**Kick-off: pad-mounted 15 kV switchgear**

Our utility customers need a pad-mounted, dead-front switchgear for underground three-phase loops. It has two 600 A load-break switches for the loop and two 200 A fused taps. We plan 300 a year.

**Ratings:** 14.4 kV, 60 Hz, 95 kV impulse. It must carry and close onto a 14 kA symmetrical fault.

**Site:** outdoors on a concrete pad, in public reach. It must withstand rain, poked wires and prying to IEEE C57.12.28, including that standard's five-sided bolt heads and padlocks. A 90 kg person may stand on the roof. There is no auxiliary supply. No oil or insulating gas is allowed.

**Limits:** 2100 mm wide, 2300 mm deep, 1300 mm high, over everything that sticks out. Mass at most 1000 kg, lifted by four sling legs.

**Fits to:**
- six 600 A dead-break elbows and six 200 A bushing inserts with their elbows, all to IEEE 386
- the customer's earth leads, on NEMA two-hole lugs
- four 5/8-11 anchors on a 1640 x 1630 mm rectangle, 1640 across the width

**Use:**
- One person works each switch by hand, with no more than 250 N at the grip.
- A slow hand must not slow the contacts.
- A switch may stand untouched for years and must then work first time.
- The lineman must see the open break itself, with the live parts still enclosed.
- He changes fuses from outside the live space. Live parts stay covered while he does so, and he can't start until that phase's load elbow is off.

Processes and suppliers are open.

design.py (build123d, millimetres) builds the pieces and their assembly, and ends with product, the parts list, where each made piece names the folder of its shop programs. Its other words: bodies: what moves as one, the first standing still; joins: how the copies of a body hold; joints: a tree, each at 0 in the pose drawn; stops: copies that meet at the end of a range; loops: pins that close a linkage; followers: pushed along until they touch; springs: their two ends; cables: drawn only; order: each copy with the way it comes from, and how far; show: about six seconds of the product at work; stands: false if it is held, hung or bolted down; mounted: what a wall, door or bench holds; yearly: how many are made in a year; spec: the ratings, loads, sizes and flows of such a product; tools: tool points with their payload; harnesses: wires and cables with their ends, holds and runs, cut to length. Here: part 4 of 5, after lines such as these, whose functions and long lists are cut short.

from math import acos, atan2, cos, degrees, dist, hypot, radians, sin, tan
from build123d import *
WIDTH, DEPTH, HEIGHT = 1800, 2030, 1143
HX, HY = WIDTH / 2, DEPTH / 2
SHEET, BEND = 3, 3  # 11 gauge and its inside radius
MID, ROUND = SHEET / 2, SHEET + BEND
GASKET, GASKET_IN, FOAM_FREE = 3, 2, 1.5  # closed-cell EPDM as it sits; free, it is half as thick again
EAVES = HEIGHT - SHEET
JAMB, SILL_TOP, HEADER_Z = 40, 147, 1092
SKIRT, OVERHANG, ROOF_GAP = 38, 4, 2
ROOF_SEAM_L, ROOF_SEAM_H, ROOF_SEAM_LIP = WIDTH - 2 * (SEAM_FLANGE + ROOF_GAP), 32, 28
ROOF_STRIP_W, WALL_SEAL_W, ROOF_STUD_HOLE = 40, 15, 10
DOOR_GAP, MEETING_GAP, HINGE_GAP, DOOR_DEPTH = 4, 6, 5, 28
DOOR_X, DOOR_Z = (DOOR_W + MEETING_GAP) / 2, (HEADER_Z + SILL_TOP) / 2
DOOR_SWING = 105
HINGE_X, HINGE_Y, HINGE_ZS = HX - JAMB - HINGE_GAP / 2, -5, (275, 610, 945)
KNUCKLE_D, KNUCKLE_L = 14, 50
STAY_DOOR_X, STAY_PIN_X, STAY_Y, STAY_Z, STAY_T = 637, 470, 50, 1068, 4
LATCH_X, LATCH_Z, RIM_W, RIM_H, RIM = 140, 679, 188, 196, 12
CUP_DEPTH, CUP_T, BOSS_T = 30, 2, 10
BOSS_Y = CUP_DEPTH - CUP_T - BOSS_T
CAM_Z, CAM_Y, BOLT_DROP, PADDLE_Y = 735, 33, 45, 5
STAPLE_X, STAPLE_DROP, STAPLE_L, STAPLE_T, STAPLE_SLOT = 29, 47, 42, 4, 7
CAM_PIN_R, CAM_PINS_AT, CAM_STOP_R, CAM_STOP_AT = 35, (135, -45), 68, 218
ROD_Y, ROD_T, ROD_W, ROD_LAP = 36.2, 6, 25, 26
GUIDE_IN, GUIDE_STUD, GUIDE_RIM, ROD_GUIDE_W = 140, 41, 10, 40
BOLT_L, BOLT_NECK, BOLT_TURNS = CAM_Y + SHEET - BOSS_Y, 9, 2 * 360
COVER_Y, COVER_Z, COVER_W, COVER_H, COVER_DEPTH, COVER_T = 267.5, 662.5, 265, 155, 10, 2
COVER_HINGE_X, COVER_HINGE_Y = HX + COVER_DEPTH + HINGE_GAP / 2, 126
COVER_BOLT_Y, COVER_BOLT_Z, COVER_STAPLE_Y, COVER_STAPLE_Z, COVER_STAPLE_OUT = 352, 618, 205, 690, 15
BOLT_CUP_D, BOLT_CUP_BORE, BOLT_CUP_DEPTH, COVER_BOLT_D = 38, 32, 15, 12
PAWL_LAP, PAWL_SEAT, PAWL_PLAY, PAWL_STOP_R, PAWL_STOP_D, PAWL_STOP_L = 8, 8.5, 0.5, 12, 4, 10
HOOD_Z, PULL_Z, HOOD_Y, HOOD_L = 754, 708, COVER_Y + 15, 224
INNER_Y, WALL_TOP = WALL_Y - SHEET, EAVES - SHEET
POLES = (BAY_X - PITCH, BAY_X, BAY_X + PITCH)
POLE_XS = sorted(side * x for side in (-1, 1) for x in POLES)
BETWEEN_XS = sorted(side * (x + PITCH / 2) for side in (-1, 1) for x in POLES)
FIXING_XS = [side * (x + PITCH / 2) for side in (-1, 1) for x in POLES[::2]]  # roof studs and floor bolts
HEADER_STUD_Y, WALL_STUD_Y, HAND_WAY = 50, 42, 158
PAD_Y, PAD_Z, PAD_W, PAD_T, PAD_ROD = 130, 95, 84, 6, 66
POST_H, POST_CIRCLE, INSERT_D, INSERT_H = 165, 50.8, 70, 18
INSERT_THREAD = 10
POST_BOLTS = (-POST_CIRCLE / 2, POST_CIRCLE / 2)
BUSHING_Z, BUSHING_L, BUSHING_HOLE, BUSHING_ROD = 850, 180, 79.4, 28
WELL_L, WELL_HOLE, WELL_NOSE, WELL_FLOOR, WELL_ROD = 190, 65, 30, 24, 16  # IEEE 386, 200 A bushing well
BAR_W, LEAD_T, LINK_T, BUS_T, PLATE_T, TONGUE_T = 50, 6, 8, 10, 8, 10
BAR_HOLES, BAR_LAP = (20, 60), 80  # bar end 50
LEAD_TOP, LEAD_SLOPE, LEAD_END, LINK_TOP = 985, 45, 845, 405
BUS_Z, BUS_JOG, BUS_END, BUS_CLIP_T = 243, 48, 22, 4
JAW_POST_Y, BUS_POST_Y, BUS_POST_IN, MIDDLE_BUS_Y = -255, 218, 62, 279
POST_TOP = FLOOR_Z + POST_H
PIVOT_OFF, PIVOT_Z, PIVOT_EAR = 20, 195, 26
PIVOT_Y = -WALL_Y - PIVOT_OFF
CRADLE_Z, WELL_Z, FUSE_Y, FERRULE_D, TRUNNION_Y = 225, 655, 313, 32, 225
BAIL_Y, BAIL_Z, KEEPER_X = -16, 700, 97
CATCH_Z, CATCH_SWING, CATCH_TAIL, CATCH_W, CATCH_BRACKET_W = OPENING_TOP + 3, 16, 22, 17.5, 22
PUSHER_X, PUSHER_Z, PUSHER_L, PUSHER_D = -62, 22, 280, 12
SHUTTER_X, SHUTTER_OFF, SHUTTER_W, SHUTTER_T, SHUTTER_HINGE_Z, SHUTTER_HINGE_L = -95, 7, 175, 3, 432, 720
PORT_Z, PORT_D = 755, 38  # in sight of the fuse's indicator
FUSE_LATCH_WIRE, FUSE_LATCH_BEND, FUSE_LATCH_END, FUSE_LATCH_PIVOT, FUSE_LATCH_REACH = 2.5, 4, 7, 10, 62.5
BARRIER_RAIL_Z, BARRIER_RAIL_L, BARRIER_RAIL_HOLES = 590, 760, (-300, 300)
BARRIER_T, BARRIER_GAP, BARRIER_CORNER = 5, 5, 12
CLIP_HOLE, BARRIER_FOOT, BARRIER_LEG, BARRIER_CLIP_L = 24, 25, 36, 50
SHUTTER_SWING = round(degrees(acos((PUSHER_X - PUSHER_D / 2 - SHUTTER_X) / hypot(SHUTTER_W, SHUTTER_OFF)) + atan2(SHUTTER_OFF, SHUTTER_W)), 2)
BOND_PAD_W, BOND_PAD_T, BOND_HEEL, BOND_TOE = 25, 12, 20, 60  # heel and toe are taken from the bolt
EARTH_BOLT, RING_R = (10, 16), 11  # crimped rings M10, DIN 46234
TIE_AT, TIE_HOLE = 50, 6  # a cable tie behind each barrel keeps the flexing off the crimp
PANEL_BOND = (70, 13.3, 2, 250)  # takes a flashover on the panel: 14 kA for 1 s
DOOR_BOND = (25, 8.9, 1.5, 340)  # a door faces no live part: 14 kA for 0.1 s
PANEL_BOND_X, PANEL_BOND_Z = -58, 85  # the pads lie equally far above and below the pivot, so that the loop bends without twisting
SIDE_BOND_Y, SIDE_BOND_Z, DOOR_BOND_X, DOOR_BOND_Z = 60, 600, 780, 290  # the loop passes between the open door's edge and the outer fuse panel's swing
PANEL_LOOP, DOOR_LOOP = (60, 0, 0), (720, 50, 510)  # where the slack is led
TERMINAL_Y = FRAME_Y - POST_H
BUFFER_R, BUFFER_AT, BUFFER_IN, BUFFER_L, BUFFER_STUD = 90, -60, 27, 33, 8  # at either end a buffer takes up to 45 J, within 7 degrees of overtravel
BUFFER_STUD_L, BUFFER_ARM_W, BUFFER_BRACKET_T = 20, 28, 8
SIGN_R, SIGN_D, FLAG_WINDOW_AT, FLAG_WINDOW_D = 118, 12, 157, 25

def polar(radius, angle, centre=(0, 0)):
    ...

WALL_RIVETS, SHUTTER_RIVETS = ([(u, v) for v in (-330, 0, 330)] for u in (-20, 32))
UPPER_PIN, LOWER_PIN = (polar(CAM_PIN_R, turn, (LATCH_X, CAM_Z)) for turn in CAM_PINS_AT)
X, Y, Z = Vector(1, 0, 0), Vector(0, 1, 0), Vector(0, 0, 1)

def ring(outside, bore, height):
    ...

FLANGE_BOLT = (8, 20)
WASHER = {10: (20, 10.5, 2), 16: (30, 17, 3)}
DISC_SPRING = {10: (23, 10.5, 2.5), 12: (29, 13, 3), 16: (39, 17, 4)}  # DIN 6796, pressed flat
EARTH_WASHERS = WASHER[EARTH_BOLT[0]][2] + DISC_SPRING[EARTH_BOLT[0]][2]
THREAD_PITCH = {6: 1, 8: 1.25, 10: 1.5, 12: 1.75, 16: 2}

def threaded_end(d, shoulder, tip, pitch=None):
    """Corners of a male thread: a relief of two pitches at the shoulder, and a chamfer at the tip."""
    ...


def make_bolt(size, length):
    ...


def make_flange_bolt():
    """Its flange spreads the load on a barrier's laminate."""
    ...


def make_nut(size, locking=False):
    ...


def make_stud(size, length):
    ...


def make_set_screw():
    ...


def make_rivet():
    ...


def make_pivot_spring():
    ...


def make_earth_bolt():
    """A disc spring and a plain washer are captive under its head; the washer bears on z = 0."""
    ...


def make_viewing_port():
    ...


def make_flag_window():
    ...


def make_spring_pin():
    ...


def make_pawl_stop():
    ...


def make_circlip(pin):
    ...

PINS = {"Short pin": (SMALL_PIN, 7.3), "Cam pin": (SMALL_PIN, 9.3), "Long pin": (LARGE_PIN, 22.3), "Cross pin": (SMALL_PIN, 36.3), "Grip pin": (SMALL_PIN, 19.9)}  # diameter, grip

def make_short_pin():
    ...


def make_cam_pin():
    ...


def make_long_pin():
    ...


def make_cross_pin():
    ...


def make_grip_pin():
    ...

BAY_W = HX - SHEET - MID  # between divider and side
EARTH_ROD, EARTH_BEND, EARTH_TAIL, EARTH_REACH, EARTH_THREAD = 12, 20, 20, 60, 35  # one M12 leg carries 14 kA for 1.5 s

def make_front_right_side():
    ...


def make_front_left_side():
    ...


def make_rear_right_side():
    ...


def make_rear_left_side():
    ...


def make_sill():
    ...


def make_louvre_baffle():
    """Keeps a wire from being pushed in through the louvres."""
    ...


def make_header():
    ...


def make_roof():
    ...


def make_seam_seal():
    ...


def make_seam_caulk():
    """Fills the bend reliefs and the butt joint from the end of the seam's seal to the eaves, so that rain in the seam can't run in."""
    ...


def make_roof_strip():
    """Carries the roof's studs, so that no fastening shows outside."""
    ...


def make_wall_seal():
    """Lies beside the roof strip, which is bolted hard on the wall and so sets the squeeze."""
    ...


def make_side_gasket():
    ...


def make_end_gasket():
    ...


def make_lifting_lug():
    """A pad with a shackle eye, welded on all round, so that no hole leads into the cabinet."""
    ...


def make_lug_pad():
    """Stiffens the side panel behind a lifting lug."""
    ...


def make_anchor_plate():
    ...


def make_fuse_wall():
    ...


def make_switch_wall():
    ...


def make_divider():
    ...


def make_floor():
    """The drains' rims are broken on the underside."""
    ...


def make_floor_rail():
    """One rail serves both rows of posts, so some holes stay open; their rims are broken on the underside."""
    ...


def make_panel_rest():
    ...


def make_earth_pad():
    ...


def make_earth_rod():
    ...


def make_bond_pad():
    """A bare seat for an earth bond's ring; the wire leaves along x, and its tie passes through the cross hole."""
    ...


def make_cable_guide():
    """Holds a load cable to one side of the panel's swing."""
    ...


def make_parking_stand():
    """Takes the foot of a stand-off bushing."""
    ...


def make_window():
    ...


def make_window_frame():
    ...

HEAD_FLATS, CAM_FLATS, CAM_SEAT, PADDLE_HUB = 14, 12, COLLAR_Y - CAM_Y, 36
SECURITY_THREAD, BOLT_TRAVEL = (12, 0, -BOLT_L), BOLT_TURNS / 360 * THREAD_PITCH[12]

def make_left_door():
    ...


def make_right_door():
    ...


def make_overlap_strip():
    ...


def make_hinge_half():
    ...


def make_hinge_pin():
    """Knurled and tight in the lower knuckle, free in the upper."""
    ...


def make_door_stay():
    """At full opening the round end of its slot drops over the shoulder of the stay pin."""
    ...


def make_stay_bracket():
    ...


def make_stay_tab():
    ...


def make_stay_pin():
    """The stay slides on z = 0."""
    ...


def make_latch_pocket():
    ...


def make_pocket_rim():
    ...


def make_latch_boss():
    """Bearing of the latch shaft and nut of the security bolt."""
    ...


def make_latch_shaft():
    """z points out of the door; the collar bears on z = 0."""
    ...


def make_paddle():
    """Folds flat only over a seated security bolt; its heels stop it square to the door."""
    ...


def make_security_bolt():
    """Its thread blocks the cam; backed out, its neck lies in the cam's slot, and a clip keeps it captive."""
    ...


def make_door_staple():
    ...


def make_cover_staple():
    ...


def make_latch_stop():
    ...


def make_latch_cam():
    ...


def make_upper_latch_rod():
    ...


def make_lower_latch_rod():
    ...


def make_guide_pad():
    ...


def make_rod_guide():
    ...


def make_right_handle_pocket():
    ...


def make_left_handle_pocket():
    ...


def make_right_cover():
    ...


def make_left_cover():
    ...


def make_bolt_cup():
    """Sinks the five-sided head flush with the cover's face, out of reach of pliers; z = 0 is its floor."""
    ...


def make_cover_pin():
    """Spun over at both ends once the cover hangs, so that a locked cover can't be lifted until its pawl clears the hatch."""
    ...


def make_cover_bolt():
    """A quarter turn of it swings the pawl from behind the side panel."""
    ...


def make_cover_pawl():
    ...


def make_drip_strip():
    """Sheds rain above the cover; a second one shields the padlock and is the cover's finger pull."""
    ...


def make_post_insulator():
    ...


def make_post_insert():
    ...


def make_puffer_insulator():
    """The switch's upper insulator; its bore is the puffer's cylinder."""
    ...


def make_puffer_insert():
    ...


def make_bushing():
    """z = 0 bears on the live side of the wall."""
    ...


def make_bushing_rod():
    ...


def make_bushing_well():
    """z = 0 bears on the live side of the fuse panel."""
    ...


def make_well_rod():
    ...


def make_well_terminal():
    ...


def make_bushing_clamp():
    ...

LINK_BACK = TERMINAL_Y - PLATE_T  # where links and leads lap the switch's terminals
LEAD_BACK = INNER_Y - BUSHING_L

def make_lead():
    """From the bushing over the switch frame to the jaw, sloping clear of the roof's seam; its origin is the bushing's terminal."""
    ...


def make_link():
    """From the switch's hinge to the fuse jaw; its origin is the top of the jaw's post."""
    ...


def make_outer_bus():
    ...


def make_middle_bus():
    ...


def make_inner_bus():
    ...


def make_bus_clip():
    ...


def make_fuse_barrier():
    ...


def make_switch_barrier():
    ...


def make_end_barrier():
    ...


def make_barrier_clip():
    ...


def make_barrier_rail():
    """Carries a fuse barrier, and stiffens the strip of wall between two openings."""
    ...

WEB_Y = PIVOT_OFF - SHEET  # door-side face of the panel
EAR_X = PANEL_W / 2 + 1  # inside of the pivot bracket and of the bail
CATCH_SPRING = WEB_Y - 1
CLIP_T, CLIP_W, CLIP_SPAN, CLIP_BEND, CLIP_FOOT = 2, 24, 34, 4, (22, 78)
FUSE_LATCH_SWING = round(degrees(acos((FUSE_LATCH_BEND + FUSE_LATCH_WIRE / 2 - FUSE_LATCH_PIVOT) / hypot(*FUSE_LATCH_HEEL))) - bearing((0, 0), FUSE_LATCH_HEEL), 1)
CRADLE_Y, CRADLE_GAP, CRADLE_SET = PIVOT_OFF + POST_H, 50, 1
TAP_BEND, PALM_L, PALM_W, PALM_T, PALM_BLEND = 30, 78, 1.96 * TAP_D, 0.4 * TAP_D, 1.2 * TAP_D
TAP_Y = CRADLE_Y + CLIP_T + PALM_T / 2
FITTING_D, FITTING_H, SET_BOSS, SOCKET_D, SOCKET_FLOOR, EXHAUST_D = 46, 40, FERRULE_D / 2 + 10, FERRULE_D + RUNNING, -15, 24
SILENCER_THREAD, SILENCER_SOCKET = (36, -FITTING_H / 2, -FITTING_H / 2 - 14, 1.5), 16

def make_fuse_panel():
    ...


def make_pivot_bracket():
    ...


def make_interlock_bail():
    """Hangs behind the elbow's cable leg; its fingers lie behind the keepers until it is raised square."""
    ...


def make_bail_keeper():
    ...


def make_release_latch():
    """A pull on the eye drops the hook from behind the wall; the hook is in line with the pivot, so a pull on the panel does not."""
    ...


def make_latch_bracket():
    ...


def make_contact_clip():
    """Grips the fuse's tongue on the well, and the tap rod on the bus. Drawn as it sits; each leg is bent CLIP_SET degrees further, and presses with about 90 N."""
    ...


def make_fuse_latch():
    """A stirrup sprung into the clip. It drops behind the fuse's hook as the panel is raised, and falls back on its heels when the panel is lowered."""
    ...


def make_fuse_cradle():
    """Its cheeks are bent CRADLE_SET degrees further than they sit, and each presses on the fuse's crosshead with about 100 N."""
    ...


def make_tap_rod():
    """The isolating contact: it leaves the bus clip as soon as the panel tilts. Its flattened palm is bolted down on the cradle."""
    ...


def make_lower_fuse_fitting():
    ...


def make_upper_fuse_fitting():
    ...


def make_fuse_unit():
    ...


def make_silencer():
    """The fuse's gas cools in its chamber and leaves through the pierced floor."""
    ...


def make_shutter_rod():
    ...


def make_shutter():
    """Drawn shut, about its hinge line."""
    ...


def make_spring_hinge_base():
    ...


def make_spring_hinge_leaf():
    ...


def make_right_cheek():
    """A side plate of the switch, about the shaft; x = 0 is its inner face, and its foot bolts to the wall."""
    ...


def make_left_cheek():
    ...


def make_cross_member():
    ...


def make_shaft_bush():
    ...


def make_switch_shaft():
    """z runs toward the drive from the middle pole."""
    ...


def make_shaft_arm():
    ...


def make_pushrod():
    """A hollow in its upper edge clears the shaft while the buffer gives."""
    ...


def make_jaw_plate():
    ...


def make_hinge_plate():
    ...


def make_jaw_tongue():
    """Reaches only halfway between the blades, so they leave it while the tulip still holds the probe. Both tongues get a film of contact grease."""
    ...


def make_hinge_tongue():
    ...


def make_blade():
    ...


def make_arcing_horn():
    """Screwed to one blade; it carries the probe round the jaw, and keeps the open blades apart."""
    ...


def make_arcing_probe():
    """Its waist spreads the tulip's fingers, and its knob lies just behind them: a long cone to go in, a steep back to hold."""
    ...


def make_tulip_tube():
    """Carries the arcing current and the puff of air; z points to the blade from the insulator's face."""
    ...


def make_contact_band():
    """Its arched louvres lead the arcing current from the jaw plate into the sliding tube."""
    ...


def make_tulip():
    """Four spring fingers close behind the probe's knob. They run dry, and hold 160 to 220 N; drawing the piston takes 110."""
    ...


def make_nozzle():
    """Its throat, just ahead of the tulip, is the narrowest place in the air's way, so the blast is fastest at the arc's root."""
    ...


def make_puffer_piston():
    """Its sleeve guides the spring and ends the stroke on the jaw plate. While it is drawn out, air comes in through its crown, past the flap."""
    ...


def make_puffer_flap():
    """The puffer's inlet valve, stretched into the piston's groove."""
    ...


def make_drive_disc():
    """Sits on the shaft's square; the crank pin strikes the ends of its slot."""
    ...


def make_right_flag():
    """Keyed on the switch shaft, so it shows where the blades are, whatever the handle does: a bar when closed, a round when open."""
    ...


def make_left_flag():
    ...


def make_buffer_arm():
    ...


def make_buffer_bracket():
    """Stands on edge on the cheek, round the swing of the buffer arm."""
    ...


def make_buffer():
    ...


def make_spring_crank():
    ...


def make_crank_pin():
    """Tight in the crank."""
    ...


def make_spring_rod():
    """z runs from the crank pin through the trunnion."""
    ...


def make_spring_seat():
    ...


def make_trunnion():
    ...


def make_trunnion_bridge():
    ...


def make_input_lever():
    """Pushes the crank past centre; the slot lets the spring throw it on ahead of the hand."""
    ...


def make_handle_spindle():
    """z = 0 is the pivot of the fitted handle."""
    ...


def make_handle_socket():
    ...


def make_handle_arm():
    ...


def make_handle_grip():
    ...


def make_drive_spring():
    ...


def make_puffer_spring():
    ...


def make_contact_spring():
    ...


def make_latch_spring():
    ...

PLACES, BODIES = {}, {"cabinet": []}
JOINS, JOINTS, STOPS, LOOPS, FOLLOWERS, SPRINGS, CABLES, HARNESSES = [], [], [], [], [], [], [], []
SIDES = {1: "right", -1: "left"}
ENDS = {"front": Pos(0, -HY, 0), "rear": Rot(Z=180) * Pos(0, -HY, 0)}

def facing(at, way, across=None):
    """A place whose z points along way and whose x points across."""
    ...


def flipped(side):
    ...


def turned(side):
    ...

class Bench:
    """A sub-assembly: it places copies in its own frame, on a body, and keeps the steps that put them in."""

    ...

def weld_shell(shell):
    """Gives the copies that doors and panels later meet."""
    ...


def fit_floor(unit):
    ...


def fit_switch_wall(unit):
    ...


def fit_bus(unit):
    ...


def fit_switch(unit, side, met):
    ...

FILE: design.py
def fit_conductors(unit):
    beside_pole = [X * 85, Z * 900]
    unit.put("Link", [Pos(x, JAW_POST_Y, POST_TOP) for x in POLE_XS], [Y * -150, Z * 950])
    unit.put("Contact clip", [Pos(x, JAW_POST_Y, POST_TOP + LINK_T) for x in POLE_XS], Z)
    unit.bolt(10, 25, [(x, JAW_POST_Y + v, POST_TOP + LINK_T + CLIP_T) for x in POLE_XS for v in POST_BOLTS], Z, sprung=True)
    unit.bolt(12, 35, [(x, TERMINAL_Y, LINK_TOP - v) for x in POLE_XS for v in BAR_HOLES], Y, PLATE_T + LINK_T, sprung=True, reach=100, then=beside_pole)
    unit.put("Inner bus", Pos(0, LINK_BACK - LINK_T - BUS_T, BUS_Z), [Y * -290, Z * 950])
    unit.bolt(12, 35, [(x, LINK_BACK + BUS_T * (abs(x) > POLES[0]), BUS_Z) for x in POLE_XS], Y, LINK_T + BUS_T, sprung=True, reach=100, then=[Z * 60, *beside_pole])
    unit.put("Lead", [Pos(x, LEAD_BACK, BUSHING_Z) for x in POLE_XS], Z, 360)
    unit.bolt(16, 35, [(x, LEAD_BACK - LEAD_T, BUSHING_Z) for x in POLE_XS], -Y, sprung=True, then=beside_pole)
    unit.bolt(12, 35, [(x, TERMINAL_Y, LEAD_END + v) for x in POLE_XS for v in BAR_HOLES], Y, PLATE_T + LEAD_T, sprung=True, then=beside_pole)
    unit.put("Fuse barrier", [Pos(x, -INNER_Y) for x in (0, *BETWEEN_XS)], Z, HEIGHT - 150)
    unit.barrier_bolts([(x + BARRIER_T / 2, CLIP_HOLE - INNER_Y, BARRIER_RAIL_Z + z) for x in (0, *BETWEEN_XS) for z in BARRIER_RAIL_HOLES], X, BARRIER_T + SHEET)


def unlatched(end):
    return {f"{end} paddle": 90, f"{end} security bolt": BOLT_TURNS, f"{end} latch": 90}


def doors_open(end):
    return {f"{end} right door": DOOR_SWING, f"{end} left door": DOOR_SWING}


def fit_shutter(bay, n):
    line = Pos(SHUTTER_X, PIVOT_OFF + SHEET + SHUTTER_OFF)
    fixed = bay.aside(f"shutter {n}", line)
    flap = fixed.at(Rot(Z=SHUTTER_SWING), f"shutter {n}")
    board = flap.put("Shutter")
    flap.step([flap.place("Spring hinge leaf", Pos(Z=SHUTTER_HINGE_Z)), fixed.place("Spring hinge base", Pos(Z=SHUTTER_HINGE_Z))], Y)
    flap.stack("Rivet", [(u, -SHUTTER_OFF, SHUTTER_HINGE_Z + v) for u, v in SHUTTER_RIVETS], -Y, travel=10)
    bay.take(fixed, Z, HEIGHT - 150)
    bay.at(line).stack("Rivet", [(u, -SHUTTER_OFF - SHEET, SHUTTER_HINGE_Z + v) for u, v in WALL_RIVETS], -Y, travel=10)
    flap.joint(f"shutter {n}", "hinge", "cabinet", (0, 0, SHUTTER_HINGE_Z), -Z, (0, SHUTTER_SWING), [None, (board, "Fuse wall-1")])
    FOLLOWERS.append({"joint": f"shutter {n}", "between": [board, f"Shutter rod-{n}"], "toward": 1})  # pushed by the spring inside the bought hinge


def fit_bond(bay, body, wire, loop, way_out, **pads):
    """Earths a hinged body once it hangs: a ring is bolted to a pad on either side of the hinge, and the wire is tied down behind it."""
    section, diameter, palm, length = wire
    hung, ends, holds = bay.steps[-1]["put"][-1], {}, {}
    for end, (pad, frame, carrier) in pads.items():
        seat = bay.at(frame)
        bolt = bay.at(body=carrier).put("Earth bolt", frame * Pos(Z=BOND_PAD_T + palm), [Plane(frame).z_dir * EARTH_BOLT[1], *way_out])
        ends[end] = {"on": bolt, "by": f"ring M{EARTH_BOLT[0]}", "at": seat.point(Z * BOND_PAD_T), "out": seat.way(X), "row": seat.way(Z), "after": bolt}
        holds[f"{end} tie"] = {"tie": pad, "at": seat.point((TIE_AT, 0, BOND_PAD_T + (palm + diameter) / 2)), "along": seat.way(X), "after": bolt}
    (fixed, moving), tail = pads, TIE_AT - RING_R
    HARNESSES.append({
        "name": f"{body.capitalize()} bond", "after": hung, "ends": ends, "holds": holds,
        "runs": [[fixed, tail, f"{fixed} tie", length, bay.point(loop), f"{moving} tie", tail, moving]],
        "wires": [["PE", f"{fixed}.1", f"{moving}.1", f"{section} mm2 silicone flex green-yellow"]],
    })


def fit_fuse_panel(unit, n, x, met):
    bay = unit.at(Pos(x, PIVOT_Y, PIVOT_Z))
    fit_shutter(bay, n)
    panel, well = bay.aside(f"fuse panel {n}", body=f"fuse panel {n}"), facing((0, PIVOT_OFF, WELL_Z), Y, X)
    channel = panel.put("Fuse panel")
    panel.put("Latch bracket", Pos(Z=CATCH_Z), -Y, weld=channel)
    pad = panel.bond_pad(facing((PANEL_BOND_X, WEB_Y, PANEL_BOND_Z), -Y, X), -Y, channel)
    panel.clamp_studs(well, channel)
    stem, terminal = panel.cast("Bushing well", well, [("Well rod", Location()), ("Well terminal", Pos(Z=WELL_L))], Y)
    JOINS.append([stem, terminal, "solder"])
    panel.clamp(well)
    panel.stack("Viewing port", [(0, WEB_Y, PORT_Z)], -Y, snap=channel)
    panel.put("Contact clip", well * Pos(Z=WELL_L), Y)
    panel.bolt(10, 20, [(0, PIVOT_OFF + WELL_L + CLIP_T, WELL_Z + v) for v in POST_BOLTS], Y, sprung=True)
    panel.post((0, PIVOT_OFF, CRADLE_Z), Y)
    panel.bolt(10, 20, [(0, WEB_Y, CRADLE_Z + v) for v in POST_BOLTS], -Y)
    panel.put("Fuse cradle", Pos(0, CRADLE_Y, CRADLE_Z), Y)
    panel.put("Tap rod", Pos(0, TAP_Y, CRADLE_Z), Y)
    panel.bolt(10, 25, [(0, TAP_Y + PALM_T / 2, CRADLE_Z + v) for v in POST_BOLTS], Y, sprung=True)
    panel.stack("Shutter rod", [(PUSHER_X, PIVOT_OFF, PUSHER_Z)], Y)
    panel.stack("Nut M8", [(PUSHER_X, WEB_Y, PUSHER_Z)], -Y)

    fuse = panel.aside(f"fuse {n}", Pos(0, FUSE_Y, CRADLE_Z), f"fuse {n}")
    fuse.put("Fuse unit")
    lower = fuse.put("Lower fuse fitting", Location(), -Z)
    upper = fuse.put("Upper fuse fitting", Pos(Z=WELL_Z - CRADLE_Z), Z)
    fuse.stack("Set screw", [(SET_BOSS, 0, z) for z in (0, WELL_Z - CRADLE_Z)], X)
    fuse.put("Silencer", Pos(Z=-FITTING_H / 2), -Z)
    panel.take(fuse, Y)
    keep = panel.at(Pos(0, PIVOT_OFF + WELL_L + FUSE_LATCH_PIVOT, WELL_Z), f"fuse latch {n}")
    stirrup = keep.put("Fuse latch", Location(), Z)
    bay.take(panel, -Y, 800)

    hung = bay.at(body=panel.body)
    for way in SIDES:
        bay.pin("Short pin", (way * (EAR_X + SHEET), 0, 0), X * way, -Y)
    catch = bay.at(Pos(Z=CATCH_Z), f"release latch {n}")
    hook = catch.put("Release latch", Location(), [Z * -5.2, Y * -70])
    hung.pin("Long pin", (CATCH_BRACKET_W / 2, 0, CATCH_Z), X, -Y)
    coil = hung.put("Latch spring", facing((0, WEB_Y, CATCH_Z + CATCH_TAIL), -Y), Z, 30)
    hung.spring(coil, (0, WEB_Y, CATCH_Z + CATCH_TAIL), catch.body, (0, WEB_Y - CATCH_SPRING, CATCH_Z + CATCH_TAIL))
    bail = bay.at(Pos(0, BAIL_Y, BAIL_Z), f"bail {n}")
    hoop = bail.place("Interlock bail")
    bail.step([hoop], -Y, turn=bail.swing((0, 0, 0), -X, 90))
    for way in SIDES:
        hung.pin("Short pin", (way * (EAR_X + SHEET), BAIL_Y, BAIL_Z), X * way, -Y)
    fit_bond(bay, panel.body, PANEL_BOND, PANEL_LOOP, [Y * -60, Z * -HEIGHT], wall=met[x, "bond"], panel=pad)

    access = doors_open("front")
    freed = {**access, f"bail {n}": 90, f"release latch {n}": CATCH_SWING}
    panel.joint(f"fuse panel {n}", "hinge", "cabinet", (0, 0, 0), X, (0, 90), [(channel, "Fuse wall-1"), (channel, "Panel rest-1" if x > 0 else "Panel rest-2")], after=freed)
    bail.joint(f"bail {n}", "hinge", panel.body, (0, 0, 0), -X, (0, 90), [(hoop, f"Bail keeper-{2 * n}")] * 2, after=access)
    catch.joint(f"release latch {n}", "hinge", panel.body, (0, 0, 0), -X, (0, CATCH_SWING), [(hook, "Fuse wall-1"), (hook, channel)])
    keep.joint(keep.body, "hinge", panel.body, (0, 0, 0), X, (0, FUSE_LATCH_SWING), [(stirrup, upper), (stirrup, terminal)])  # its weight keeps it on either stop
    lowered = {**freed, panel.body: 90}
    # In service the fuse is held by its latch and by the sprung cradle and clip, which are drawn as they sit; it is lifted out by hand
    fuse.joint(f"fuse {n}", "slide", panel.body, (0, TRUNNION_Y - FUSE_Y, 0), Y, (0, 60), [(lower, f"Fuse cradle-{n}")], after={**lowered, keep.body: FUSE_LATCH_SWING}, comes_out=True, holds_by="hand")

def fit_earth_rods(unit):
    for end, frame in ENDS.items():
        bay = unit.at(frame)
        for side, hand in SIDES.items():
            rod, legs = bay.aside(f"{end} {hand} earth rod"), [(side * x, PAD_Y, PAD_Z) for x in (MID + PAD_ROD, HX - SHEET - PAD_ROD)]
            rod.put("Earth rod", Pos(side * (MID + BAY_W / 2), PAD_Y, PAD_Z))
            rod.put(f"Nut M{EARTH_ROD}", [facing(leg, -Y) for leg in legs], Y, 35)
            bay.take(rod, -Y, 25)
            bay.stack(f"Nut M{EARTH_ROD}", legs, Y, PAD_T)


def fit_roof(unit):
    wall_y = HY - INNER_Y - WALL_STUD_Y
    for end, frame in ENDS.items():
        bay = unit.at(frame)
        bay.put("Wall seal", Pos(0, HY - INNER_Y - ROUND - WALL_SEAL_W / 2, WALL_TOP), Z, glue="Fuse wall-1" if end == "front" else "Switch wall-1")
        roof = bay.aside(f"{end} roof")
        half = roof.put("Roof", Pos(0, HY, HEIGHT))
        for row, y in (("header", HEADER_STUD_Y), ("wall", wall_y)):
            strip = roof.aside(f"{end} roof strip at the {row}", Pos(0, y, EAVES - SHEET))
            strip.studs("Stud M8x20", [(x, 0, 0) for x in FIXING_XS], -Z, strip.put("Roof strip"))
            roof.take(strip, -Z)
            JOINS.append([f"Roof strip-{len(PLACES['Roof strip'])}", half, "weld"])
        if end == "front":
            roof.put("Seam seal", Pos(0, HY + (FOAM_FREE - 1) * ROOF_GAP / 2, HEIGHT - (ROOF_SEAM_H + ROUND) / 2), Y, glue=half)
        bay.take(roof, Z)
        for y, z in ((HEADER_STUD_Y, EAVES - 2 * SHEET), (wall_y, WALL_TOP - SHEET)):
            bay.put("Nut M8", [facing((x, y, z), -Z) for x in FIXING_XS], [Z * -20, Y * (HAND_WAY - y), Z * -HEIGHT])
    beads = [unit.place("Seam caulk", Pos(Z=HEIGHT) * turned(side)) for side in SIDES]
    unit.step(beads, in_place="poured")  # gunned in
    JOINS.extend([bead, half, "glue"] for bead in beads for half in ("Roof-1", "Roof-2"))


def fit_cover(unit, side, met):
    hand, out, face = SIDES[side], X * side, HX + COVER_DEPTH
    cover, hinge = unit.aside(f"{hand} cover", body=f"{hand} cover"), (side * COVER_HINGE_X, COVER_HINGE_Y, COVER_Z)
    lid = cover.put(f"{hand.capitalize()} cover", Pos(side * face, COVER_Y, COVER_Z) * Rot(Z=90 * side))
    cover.put("Cover hinge half", Pos(side * COVER_HINGE_X, COVER_HINGE_Y, COVER_Z + KNUCKLE_L / 2) * flipped(-side), out, weld=lid)
    pull = cover.put("Drip strip", Pos(side * face, HOOD_Y, PULL_Z) * turned(side), out, weld=lid)
    hub = cover.at(facing((side * (face - BOLT_CUP_DEPTH), COVER_BOLT_Y, COVER_BOLT_Z), out, Z))
    lock = hub.at(body=f"{hand} cover latch")
    seat = hub.put("Bolt cup", Location(), -Z, weld=lid)
    stop, = hub.stack("Pawl stop", [(PAWL_STOP_R, 0, PAWL_STOP_L - PAWL_SEAT - SHEET)], -Z, press=seat)
    lock.put("Cover bolt", Location(), Z)
    pawl = lock.put("Cover pawl", Pos(Z=-PAWL_SEAT), -Z)
    lock.stack("Lock nut M10", [(0, 0, -PAWL_SEAT - SHEET)], -Z)
    unit.take(cover, [Z * (PAWL_LAP + 0.5), out * 60])
    unit.put("Cover pin", Pos(hinge), -Z, 3 * KNUCKLE_L, stake=met[side, "knuckle"])  # its two spun heads keep it captive, though it may turn
    lock.joint(lock.body, "hinge", cover.body, (0, 0, -PAWL_SEAT / 2), Z, (0, 90), [(pawl, stop)] * 2)
    cover.joint(cover.body, "hinge", "cabinet", hinge, Z * -side, (0, 180), [(lid, f"Rear {hand} side-1"), (pull, f"Front {hand} side-1")], after={lock.body: 90})


ROD_GUIDES = {1: (UPPER_PIN[0], 2 * SHEET, HEADER_Z - GUIDE_IN), -1: (LOWER_PIN[0], 2 * SHEET, SILL_TOP + GUIDE_IN)}
GUIDE_STUDS = [(x + way * GUIDE_STUD, y, z) for x, y, z in ROD_GUIDES.values() for way in SIDES]


def weld_latch_pocket(door, leaf):
    pocket = door.put("Latch pocket", Pos(LATCH_X, CUP_DEPTH, LATCH_Z) * turned(-1), Y, weld=leaf)
    door.put("Pocket rim", Pos(LATCH_X, 0, LATCH_Z), -Y, weld=pocket)
    hub, back = door.at(Pos(LATCH_X, 0, CAM_Z)), CUP_DEPTH - CUP_T
    nut = hub.put("Latch boss", Pos(Y=BOSS_Y), -Y, weld=pocket)
    hub.put("Door staple", facing((STAPLE_X, back, -STAPLE_DROP), -Y, X), -Y, weld=pocket)
    u, v = polar(CAM_STOP_R, CAM_STOP_AT)
    stop = hub.put("Latch stop", facing((u, back, v), -Y), -Y, weld=pocket)
    for up, at in ROD_GUIDES.items():
        pad = door.aside(f"{door.name} guide pad {up}", Pos(at))
        pad.studs("Stud M6x20", [(way * GUIDE_STUD, 0, 0) for way in SIDES], Y, pad.put("Guide pad"))
        door.take(pad, Y)
        JOINS.append([f"Guide pad-{len(PLACES['Guide pad'])}", leaf, "weld"])
    return nut, stop


def fit_latch(door, end, nut, stop):
    lock, latch, paddle = (door.at(Pos(LATCH_X, 0, CAM_Z), f"{end} {part}") for part in ("security bolt", "latch", "paddle"))
    bolt = lock.put("Security bolt", facing((0, BOSS_Y, -BOLT_DROP), -Y, Z), -Y)
    latch.stack("Nylon washer", [(0, BOSS_Y, 0)], -Y)
    shaft = latch.put("Latch shaft", facing((0, BOSS_Y - WASHER[16][2], 0), -Y, X), -Y)
    latch.stack("Nylon washer", [(0, CUP_DEPTH, 0)], Y)
    cam = door.aside(f"{end} latch cam", body=latch.body)
    plate = cam.put("Latch cam", Pos(LATCH_X, CAM_Y, CAM_Z))
    pins = cam.stack("Cam pin", [(x, CAM_Y, z) for x, z in (UPPER_PIN, LOWER_PIN)], -Y)
    door.take(cam, [Y * 25, X * 100, Y * 60, Z * 500])
    keeper = lock.clip(10, (0, CAM_Y + SHEET + BOLT_TRAVEL, -BOLT_DROP), Y, -Z, bolt)
    latch.stack("Washer M10", [(0, CAM_Y + SHEET, 0)], Y)
    latch.stack("Lock nut M10", [(0, CAM_Y + SHEET, 0)], Y, WASHER[10][2])
    for (x, z), up, level, pin in zip((UPPER_PIN, LOWER_PIN), (1, -1), ("upper", "lower"), pins):
        rod = door.at(body=f"{end} {level} rod")
        rod.put(f"{level.capitalize()} latch rod", Pos(x, ROD_Y, z) * flipped(up), [Y * 45, Z * HEIGHT])
        door.at(body=latch.body).clip(8, (x, CAM_Y + PINS["Cam pin"][1], z), Y, Z * up, pin)
        door.put("Rod guide", Pos(ROD_GUIDES[up]), Y, 80)
        rod.joint(rod.body, "hinge", latch.body, (x, ROD_Y, z), Y)
        rod.loop(door.body, (x, ROD_Y + ROD_T / 2, ROD_GUIDES[up][2]), Y, Z)
    door.stack("Nut M6", GUIDE_STUDS, Y, SHEET, 70)
    flap = paddle.put("Paddle", Pos(Y=PADDLE_Y), -Y)
    paddle.pin("Cross pin", (PADDLE_HUB / 2, PADDLE_Y, 0), X, -Y)
    latch.joint(latch.body, "hinge", door.body, (0, BOSS_Y + BOSS_T / 2, 0), -Y, (0, 90), [(plate, stop)] * 2, after={paddle.body: 90, lock.body: BOLT_TURNS})
    paddle.joint(paddle.body, "hinge", latch.body, (0, PADDLE_Y, 0), -X, (0, 90), [(flap, bolt), (flap, shaft)])
    lock.joint(lock.body, "screw", door.body, (0, BOSS_Y, -BOLT_DROP), -Y, (0, BOLT_TURNS), [(bolt, nut), (keeper, plate)], pitch=THREAD_PITCH[12], after={paddle.body: 90})


def hang_door(unit, end, side, met):
    hand, bay, hinge = SIDES[side], unit.at(ENDS[end]), (side * HINGE_X, HINGE_Y, HINGE_ZS[1])
    door = bay.aside(f"{end} {hand} door", body=f"{end} {hand} door")
    leaf = door.put(f"{hand.capitalize()} door", Pos(side * DOOR_X, 0, DOOR_Z))
    door.put("Hinge half", [Pos(side * HINGE_X, HINGE_Y, z + KNUCKLE_L / 2) * flipped(-side) for z in HINGE_ZS], X * side, weld=leaf)
    door.put("Stay bracket", Pos(side * STAY_DOOR_X, 0, STAY_Z), Y, weld=leaf)
    pad = door.bond_pad(facing((side * DOOR_BOND_X, SHEET, DOOR_BOND_Z), Y, Z), Y, leaf)
    fittings = weld_latch_pocket(door, leaf) if side > 0 else door.put("Overlap strip", Pos(0, DOOR_DEPTH, DOOR_Z), Y, weld=leaf)
    bay.take(door, -Y, 80, turn=bay.swing(hinge, Z * side, 90))
    for z, knuckle in zip(HINGE_ZS, met[end, side, "knuckles"]):
        bay.put("Hinge pin", Pos(side * HINGE_X, HINGE_Y, z), -Z, 2 * KNUCKLE_L, press=knuckle)
    hung, stay = bay.at(body=door.body), bay.at(body=f"{end} {hand} stay")
    if side > 0:
        fit_latch(hung, end, *fittings)
    eye, post = Vector(side * STAY_DOOR_X, STAY_Y, STAY_Z), Vector(side * STAY_PIN_X, STAY_Y, STAY_Z)
    arm = stay.put("Door stay", Pos(eye) * turned(-side), [Y * 60, Z * 100])
    hung.pin("Short pin", eye + Z * STAY_T, Z, Y, then=[Y * 40, Z * 100])
    pin = bay.put("Stay pin", Pos(post), -Z)
    fit_bond(bay, door.body, DOOR_BOND, (side * DOOR_LOOP[0], *DOOR_LOOP[1:]), [Y * 100, X * -side * 60, Z * HEIGHT], side=met[end, side, "bond"], door=pad)
    first = {**unlatched(end), **({f"{end} right door": DOOR_SWING} if side < 0 else {})}
    door.joint(door.body, "hinge", "cabinet", hinge, Z * side, (0, DOOR_SWING), [(leaf, met[end, "sill"]), (arm, pin)], after=first)
    stay.joint(stay.body, "hinge", door.body, eye, Z)
    stay.loop("cabinet", post + Z * STAY_T / 2, Z, X)


def lay_out():
    unit = Bench("switchgear")
    met = weld_shell(unit)
    fit_floor(unit)
    fit_bus(unit)
    fit_switch_wall(unit)
    for side in SIDES:
        fit_switch(unit, side, met)
    fit_conductors(unit)
    for n, x in enumerate(POLE_XS, 1):
        fit_fuse_panel(unit, n, x, met)
    fit_earth_rods(unit)
    for side in SIDES:
        fit_cover(unit, side, met)
    for end in ENDS:
        for side in (-1, 1):
            hang_door(unit, end, side, met)
    fit_roof(unit)
    return unit.steps


ORDER = lay_out()


def copies(piece, part):
    return [place * part for place in PLACES[piece]]


if __name__ == "__main__":
    assembly = Compound(children=[
        *copies("Front right side", make_front_right_side()),  # Front right side
        *copies("Rear right side", make_rear_right_side()),  # Rear right side
        *copies("Fuse wall", make_fuse_wall()),  # Fuse wall
        *copies("Pivot bracket", make_pivot_bracket()),  # Pivot bracket
        *copies("Bail keeper", make_bail_keeper()),  # Bail keeper
        *copies("Parking stand", make_parking_stand()),  # Parking stand
        *copies("Cable guide", make_cable_guide()),  # Cable guide
        *copies("Barrier clip", make_barrier_clip()),  # Barrier clip
        *copies("Barrier rail", make_barrier_rail()),  # Barrier rail
        *copies("Divider", make_divider()),  # Divider
        *copies("Panel rest", make_panel_rest()),  # Panel rest
        *copies("Switch wall", make_switch_wall()),  # Switch wall
        *copies("Sill", make_sill()),  # Sill
        *copies("Louvre baffle", make_louvre_baffle()),  # Louvre baffle
        *copies("Header", make_header()),  # Header
        *copies("Stay tab", make_stay_tab()),  # Stay tab
        *copies("Front left side", make_front_left_side()),  # Front left side
        *copies("Rear left side", make_rear_left_side()),  # Rear left side
        *copies("Anchor plate", make_anchor_plate()),  # Anchor plate
        *copies("Earth pad", make_earth_pad()),  # Earth pad
        *copies("Bond pad", make_bond_pad()),  # Bond pad
        *copies("Lug pad", make_lug_pad()),  # Lug pad
        *copies("Hinge half", make_hinge_half()),  # Hinge half
        *copies("Right handle pocket", make_right_handle_pocket()),  # Right handle pocket
        *copies("Left handle pocket", make_left_handle_pocket()),  # Left handle pocket
        *copies("Drip strip", make_drip_strip()),  # Drip strip
        *copies("Cover staple", make_cover_staple()),  # Cover staple
        *copies("Cover hinge half", make_hinge_half()),  # Cover hinge half
        *copies("Floor", make_floor()),  # Floor
        *copies("Floor rail", make_floor_rail()),  # Floor rail
        *copies("Post insert", make_post_insert()),  # Post insert
        *copies("Post insulator", make_post_insulator()),  # Post insulator
        *copies("Side gasket", make_side_gasket()),  # Side gasket
        *copies("End gasket", make_end_gasket()),  # End gasket
        *copies("Bus clip", make_bus_clip()),  # Bus clip
        *copies("Outer bus", make_outer_bus()),  # Outer bus
        *copies("Middle bus", make_middle_bus()),  # Middle bus
        *copies("Bushing rod", make_bushing_rod()),  # Bushing rod
        *copies("Bushing", make_bushing()),  # Bushing
        *copies("Bushing clamp", make_bushing_clamp()),  # Bushing clamp
        *copies("Window", make_window()),  # Window
        *copies("Window frame", make_window_frame()),  # Window frame
        *copies("Left cheek", make_left_cheek()),  # Left cheek
        *copies("Shaft bush", make_shaft_bush()),  # Shaft bush
        *copies("Cross member", make_cross_member()),  # Cross member
        *copies("Puffer insert", make_puffer_insert()),  # Puffer insert
        *copies("Puffer insulator", make_puffer_insulator()),  # Puffer insulator
        *copies("Switch shaft", make_switch_shaft()),  # Switch shaft
        *copies("Shaft arm", make_shaft_arm()),  # Shaft arm
        *copies("Right cheek", make_right_cheek()),  # Right cheek
        *copies("Buffer arm", make_buffer_arm()),  # Buffer arm
        *copies("Buffer bracket", make_buffer_bracket()),  # Buffer bracket
        *copies("Buffer", make_buffer()),  # Buffer
        *copies("Tulip tube", make_tulip_tube()),  # Tulip tube
        *copies("Puffer piston", make_puffer_piston()),  # Puffer piston
        *copies("Tulip", make_tulip()),  # Tulip
        *copies("Puffer flap", make_puffer_flap()),  # Puffer flap
        *copies("Puffer spring", make_puffer_spring()),  # Puffer spring
        *copies("Jaw plate", make_jaw_plate()),  # Jaw plate
        *copies("Jaw tongue", make_jaw_tongue()),  # Jaw tongue
        *copies("Nozzle", make_nozzle()),  # Nozzle
        *copies("Hinge plate", make_hinge_plate()),  # Hinge plate
        *copies("Hinge tongue", make_hinge_tongue()),  # Hinge tongue
        *copies("Arcing horn", make_arcing_horn()),  # Arcing horn
        *copies("Arcing probe", make_arcing_probe()),  # Arcing probe
        *copies("Blade", make_blade()),  # Blade
        *copies("Contact spring", make_contact_spring()),  # Contact spring
        *copies("Pushrod", make_pushrod()),  # Pushrod
        *copies("Long pin", make_long_pin()),  # Long pin
        *copies("Drive disc", make_drive_disc()),  # Drive disc
        *copies("Right flag", make_right_flag()),  # Right flag
        *copies("Left flag", make_left_flag()),  # Left flag
        *copies("Spring crank", make_spring_crank()),  # Spring crank
        *copies("Spring rod", make_spring_rod()),  # Spring rod
        *copies("Crank pin", make_crank_pin()),  # Crank pin
        *copies("Spring seat", make_spring_seat()),  # Spring seat
        *copies("Drive spring", make_drive_spring()),  # Drive spring
        *copies("Trunnion", make_trunnion()),  # Trunnion
        *copies("Trunnion bridge", make_trunnion_bridge()),  # Trunnion bridge
        *copies("Input lever", make_input_lever()),  # Input lever
        *copies("Switch barrier", make_switch_barrier()),  # Switch barrier
        *copies("End barrier", make_end_barrier()),  # End barrier
        *copies("Handle spindle", make_handle_spindle()),  # Handle spindle
        *copies("Handle socket", make_handle_socket()),  # Handle socket
        *copies("Handle arm", make_handle_arm()),  # Handle arm
        *copies("Cross pin", make_cross_pin()),  # Cross pin
        *copies("Handle grip", make_handle_grip()),  # Handle grip
        *copies("Grip pin", make_grip_pin()),  # Grip pin
        *copies("Link", make_link()),  # Link
        *copies("Contact clip", make_contact_clip()),  # Contact clip
        *copies("Inner bus", make_inner_bus()),  # Inner bus
        *copies("Lead", make_lead()),  # Lead
        *copies("Fuse barrier", make_fuse_barrier()),  # Fuse barrier
        *copies("Shutter", make_shutter()),  # Shutter
        *copies("Fuse panel", make_fuse_panel()),  # Fuse panel
        *copies("Latch bracket", make_latch_bracket()),  # Latch bracket
        *copies("Well rod", make_well_rod()),  # Well rod
        *copies("Well terminal", make_well_terminal()),  # Well terminal
        *copies("Bushing well", make_bushing_well()),  # Bushing well
        *copies("Fuse cradle", make_fuse_cradle()),  # Fuse cradle
        *copies("Tap rod", make_tap_rod()),  # Tap rod
        *copies("Shutter rod", make_shutter_rod()),  # Shutter rod
        *copies("Lower fuse fitting", make_lower_fuse_fitting()),  # Lower fuse fitting
        *copies("Upper fuse fitting", make_upper_fuse_fitting()),  # Upper fuse fitting
        *copies("Fuse latch", make_fuse_latch()),  # Fuse latch
        *copies("Short pin", make_short_pin()),  # Short pin
        *copies("Release latch", make_release_latch()),  # Release latch
        *copies("Latch spring", make_latch_spring()),  # Latch spring
        *copies("Interlock bail", make_interlock_bail()),  # Interlock bail
        *copies("Earth rod", make_earth_rod()),  # Earth rod
        *copies("Lifting lug", make_lifting_lug()),  # Lifting lug
        *copies("Right cover", make_right_cover()),  # Right cover
        *copies("Bolt cup", make_bolt_cup()),  # Bolt cup
        *copies("Cover bolt", make_cover_bolt()),  # Cover bolt
        *copies("Cover pawl", make_cover_pawl()),  # Cover pawl
        *copies("Hinge pin", make_hinge_pin()),  # Hinge pin
        *copies("Cover pin", make_cover_pin()),  # Cover pin
        *copies("Left cover", make_left_cover()),  # Left cover
        *copies("Left door", make_left_door()),  # Left door
        *copies("Stay bracket", make_stay_bracket()),  # Stay bracket
        *copies("Overlap strip", make_overlap_strip()),  # Overlap strip
        *copies("Door stay", make_door_stay()),  # Door stay
        *copies("Stay pin", make_stay_pin()),  # Stay pin
        *copies("Right door", make_right_door()),  # Right door
        *copies("Latch pocket", make_latch_pocket()),  # Latch pocket
        *copies("Pocket rim", make_pocket_rim()),  # Pocket rim
        *copies("Latch boss", make_latch_boss()),  # Latch boss
        *copies("Door staple", make_door_staple()),  # Door staple
        *copies("Latch stop", make_latch_stop()),  # Latch stop
        *copies("Guide pad", make_guide_pad()),  # Guide pad
        *copies("Security bolt", make_security_bolt()),  # Security bolt
        *copies("Latch shaft", make_latch_shaft()),  # Latch shaft
        *copies("Latch cam", make_latch_cam()),  # Latch cam
        *copies("Cam pin", make_cam_pin()),  # Cam pin
        *copies("Upper latch rod", make_upper_latch_rod()),  # Upper latch rod
        *copies("Rod guide", make_rod_guide()),  # Rod guide
        *copies("Lower latch rod", make_lower_latch_rod()),  # Lower latch rod
        *copies("Paddle", make_paddle()),  # Paddle
        *copies("Wall seal", make_wall_seal()),  # Wall seal
        *copies("Roof", make_roof()),  # Roof
        *copies("Roof strip", make_roof_strip()),  # Roof strip
        *copies("Seam seal", make_seam_seal()),  # Seam seal
        *copies("Seam caulk", make_seam_caulk()),  # Seam caulk
        *copies("Stud M6x20", make_stud(6, 20)),  # Stud M6x20
        *copies("Stud M10x30", make_stud(10, 30)),  # Stud M10x30
        *copies("Bolt M10x20", make_bolt(10, 20)),  # Bolt M10x20
        *copies("Bolt M6x12", make_bolt(6, 12)),  # Bolt M6x12
        *copies("Nut M6", make_nut(6)),  # Nut M6
        *copies("Bolt M10x25", make_bolt(10, 25)),  # Bolt M10x25
        *copies("Nut M10", make_nut(10)),  # Nut M10
        *copies("Bolt M8x20", make_bolt(8, 20)),  # Bolt M8x20
        *copies("Nut M8", make_nut(8)),  # Nut M8
        *copies("Contact band", make_contact_band()),  # Contact band
        *copies("Flange bolt", make_flange_bolt()),  # Flange bolt
        *copies("Bolt M8x25", make_bolt(8, 25)),  # Bolt M8x25
        *copies("Bolt M8x55", make_bolt(8, 55)),  # Bolt M8x55
        *copies("Lock nut M8", make_nut(8, locking=True)),  # Lock nut M8
        *copies("Bolt M12x40", make_bolt(12, 40)),  # Bolt M12x40
        *copies("Disc spring M12", ring(*DISC_SPRING[12])),  # Disc spring M12
        *copies("Lock nut M12", make_nut(12, locking=True)),  # Lock nut M12
        *copies("Circlip 8", make_circlip(10)),  # Circlip 8
        *copies("Spring pin", make_spring_pin()),  # Spring pin
        *copies("Circlip 7", make_circlip(8)),  # Circlip 7
        *copies("Disc spring M10", ring(*DISC_SPRING[10])),  # Disc spring M10
        *copies("Bolt M12x35", make_bolt(12, 35)),  # Bolt M12x35
        *copies("Nut M12", make_nut(12)),  # Nut M12
        *copies("Disc spring M16", ring(*DISC_SPRING[16])),  # Disc spring M16
        *copies("Bolt M16x35", make_bolt(16, 35)),  # Bolt M16x35
        *copies("Spring hinge leaf", make_spring_hinge_leaf()),  # Spring hinge leaf
        *copies("Spring hinge base", make_spring_hinge_base()),  # Spring hinge base
        *copies("Rivet", make_rivet()),  # Rivet
        *copies("Fuse unit", make_fuse_unit()),  # Fuse unit
        *copies("Set screw", make_set_screw()),  # Set screw
        *copies("Silencer", make_silencer()),  # Silencer
        *copies("Pivot spring", make_pivot_spring()),  # Pivot spring
        *copies("Earth bolt", make_earth_bolt()),  # Earth bolt
        *copies("Viewing port", make_viewing_port()),  # Viewing port
        *copies("Flag window", make_flag_window()),  # Flag window
        *copies("Pawl stop", make_pawl_stop()),  # Pawl stop
        *copies("Lock nut M10", make_nut(10, locking=True)),  # Lock nut M10
        *copies("Nylon washer", ring(*WASHER[16])),  # Nylon washer
        *copies("Washer M10", ring(*WASHER[10])),  # Washer M10
        *copies("Stud M8x20", make_stud(8, 20)),  # Stud M8x20
    ])

GREEN = "#565f45 paint"


def made(material, finish, *pieces, **words):
    return {piece: {"folder": piece.lower().replace(" ", "_"), "material": material, "finish": finish, **words} for piece in pieces}


def thread(male, d, start, end, pitch=None):
    """Ends given as one number lie on the piece's z axis."""
    start, end = ([0, 0, spot] if isinstance(spot, (int, float)) else list(spot) for spot in (start, end))
    return {"male": male, "d": d, "pitch": pitch or THREAD_PITCH[d], "from": start, "to": end}


def male_thread(d, shoulder, tip, pitch=None):
    return thread(True, d, tip, threaded_end(d, shoulder, tip, pitch)[1][1], pitch)


def insert_threads(circle, turns):
    return [thread(False, INSERT_THREAD, (*polar(circle / 2, turn), 0), (*polar(circle / 2, turn), -INSERT_H)) for turn in turns]


PIECES = {
    **made("mild steel S235", GREEN, "Front right side", "Front left side", "Rear right side", "Rear left side", "Louvre baffle", "Header", "Anchor plate", "Fuse wall", "Divider",
           "Panel rest", "Cable guide", "Left door", "Right door", "Overlap strip", "Stay bracket", "Stay tab", "Right handle pocket", "Left handle pocket", "Right cover", "Left cover", "Drip strip", "Pivot bracket", "Window frame",
           "Guide pad", "Lug pad", "Cover staple", "Bolt cup", "Cross member", "Barrier clip", "Barrier rail", "Right cheek", "Left cheek"),
    **made("stainless steel 304", GREEN, "Switch wall"),  # not magnetic, as it closes round each 600 A bushing
    **made("structural steel S355", GREEN, "Roof", "Roof strip", "Buffer bracket"),
    **made("steel DC01", GREEN, "Sill"),
    **made("cast steel", GREEN, "Lifting lug"),
    **made("mild steel S235", "light grey paint", "Fuse panel", "Latch bracket"),
    **made("galvanised steel DX51D", "zinc steel", "Floor", "Floor rail"),
    **made("mild steel S235", "zinc steel", "Trunnion bridge"),
    **made("structural steel S355", "zinc steel", "Shaft arm", "Buffer arm", "Handle arm", "Handle grip"),
    **made("steel C45", "zinc steel", "Spring rod", "Trunnion"),
    **made("alloy steel 42CrMo4", "zinc steel", "Drive disc", "Spring crank", "Switch shaft"),
    **made("alloy steel 42CrMo4", "blackened steel", "Crank pin"),
    **made("cast steel", "zinc steel", "Input lever"),
    **made("stainless steel 304", "stainless steel", "Hinge half", "Hinge pin", "Door stay", "Latch pocket", "Pocket rim", "Latch boss", "Latch shaft", "Paddle", "Door staple", "Latch stop",
           "Latch cam", "Cover pawl", "Upper latch rod", "Lower latch rod", "Rod guide", "Security bolt", "Earth pad", "Bond pad", "Parking stand", "Bushing clamp", "Interlock bail", "Bail keeper", "Release latch"),
    **made("stainless steel 17-4PH", "stainless steel", "Handle spindle", "Handle socket", "Stay pin"),
    **made("stainless steel 303", "stainless steel", "Cross pin", "Grip pin"),
    **made("stainless steel 304", GREEN, "Cover hinge half"),
    **made("stainless steel 304", "stainless steel", "Cover pin", set=True),
    **made("stainless spring steel 301", "stainless steel", "Fuse latch"),
    **made("aluminium 5052-H32", "yellow paint", "Right flag", "Left flag"),
    **made("stainless steel 303", GREEN, "Cover bolt"),
    **made("spring steel", "zinc steel", "Drive spring"),
    **made("stainless steel 304", "stainless steel", "Puffer spring", "Contact spring", "Latch spring"),
    **made("bronze CuSn12", "bronze", "Shaft bush"),
    **made("phosphor bronze", "bronze", "Short pin", "Cam pin", "Long pin"),
    **made("phosphor bronze", "silver", "Lower fuse fitting", "Upper fuse fitting", "Contact clip", "Fuse cradle", "Tulip"),
    **made("cast epoxy", "light grey plastic", "Post insulator", "Puffer insulator", "Bushing", "Bushing well"),
    **made("aluminium 6061-T6", "aluminium", "Post insert", "Puffer insert", "Spring seat"),
    **made("aluminium 1350", "aluminium", "Link", "Outer bus", "Middle bus", "Inner bus", "Bus clip"),
    **made("copper ETP", "copper", "Bushing rod", "Well terminal", "Earth rod", "Arcing horn"),
    **made("copper ETP", "silver", "Blade", "Jaw tongue", "Hinge tongue", "Jaw plate", "Hinge plate", "Tap rod", "Well rod"),
    **made("copper ETP", "tin", "Lead"),
    **made("copper CuCr1Zr", "copper", "Arcing probe"),
    **made("copper CuCr1Zr", "silver", "Tulip tube"),
    **made("GPO-3 laminate", "#b5382a plastic", "Fuse barrier", "Switch barrier", "End barrier", "Shutter"),
    **made("G10 laminate", "#b9b46a plastic", "Pushrod"),
    **made("pultruded GRP", "black plastic", "Shutter rod"),
    **made("PET", "white plastic", "Puffer piston"),
    **made("silicone", "red rubber", "Puffer flap"),
    **made("PTFE", "white plastic", "Nozzle"),
    **made("PC", "clear", "Window"),
    **made("foam", "black rubber", "Side gasket", "End gasket", "Wall seal", "Seam seal"),  # closed-cell EPDM
    **{piece: {"bought": f"{standard} {piece.split()[-1]}"} for piece in PLACES for kind, standard in (("Bolt", "ISO4017"), ("Nut", "ISO4032"), ("Lock nut", "ISO7040"), ("Washer", "ISO7089"), ("Circlip", "DIN6799"), ("Stud", "STUD"))
       if piece.startswith(kind) and piece[-1].isdigit()},
    **{f"Disc spring M{size}": {"bought": f"conical spring washer DIN 6796 M{size}", "material": "spring steel", "finish": "zinc steel"} for size in DISC_SPRING},
    "Pivot spring": {"bought": "disc spring DIN 2093 C 25 x 12.2 x 0.7", "material": "stainless spring steel 301", "finish": "stainless steel"},
    "Earth bolt": {"bought": "hexagon bolt with captive conical and plain washers DIN 6900 M10x16 A4-70, waxed", "material": "stainless steel 316", "finish": "stainless steel",
                   "threads": [thread(True, EARTH_BOLT[0], EARTH_WASHERS - EARTH_BOLT[1], 0)]},
    **{piece: {"bought": f"snap-in window plug for a {hole} mm hole", "material": "PC", "finish": "clear"} for piece, hole in (("Viewing port", PORT_D), ("Flag window", FLAG_WINDOW_D))},
    "Buffer": {"bought": "elastomer profile buffer 37 x 33, 65 J in 16 mm, with M8 stud", "material": "TPE", "finish": "black rubber", "grams": 40,
               "threads": [thread(True, BUFFER_STUD, -BUFFER_STUD_L, 0)]},
    "Seam caulk": {"bought": "outdoor silicone sealant", "material": "silicone", "finish": GREEN, "grams": 1},
    "Flange bolt": {"bought": "hexagon flange bolt DIN 6921 M8x20 with locking patch", "material": "bolt steel 23MnB4", "finish": "zinc steel", "threads": [thread(True, FLANGE_BOLT[0], -FLANGE_BOLT[1], 0)]},
    "Nylon washer": {"bought": "NYLON M16"},
    "Set screw": {"bought": "ISO4026 M8x10"},
    "Rivet": {"bought": "RIVET 4x5"},
    "Pawl stop": {"bought": "spring pin ISO 8752 4x10", "material": "spring steel", "finish": "blackened steel"},
    "Spring pin": {"bought": "spring pin ISO 8752 6x36", "material": "spring steel", "finish": "blackened steel"},
    "Contact band": {"bought": "louvred contact band for a 5/8 in rod, 600 A", "material": "beryllium copper", "finish": "silver", "grams": 0.4, "flexible": True},
    "Fuse unit": {"bought": "expulsion power fuse unit 14.4 kV 200 A 14 kA", "material": "filament-wound GRP", "finish": "light grey plastic", "grams": 900},
    "Silencer": {"bought": "fuse exhaust silencer 14 kA", "material": "mild steel S235", "finish": "zinc steel", "grams": 900, "threads": [thread(False, SILENCER_THREAD[0], 0, -SILENCER_SOCKET, SILENCER_THREAD[3])]},
    **{piece: {"bought": "spring-loaded continuous hinge 720 mm 0.3 N m", "material": "stainless steel 304", "finish": "stainless steel"} for piece in ("Spring hinge base", "Spring hinge leaf")},
}
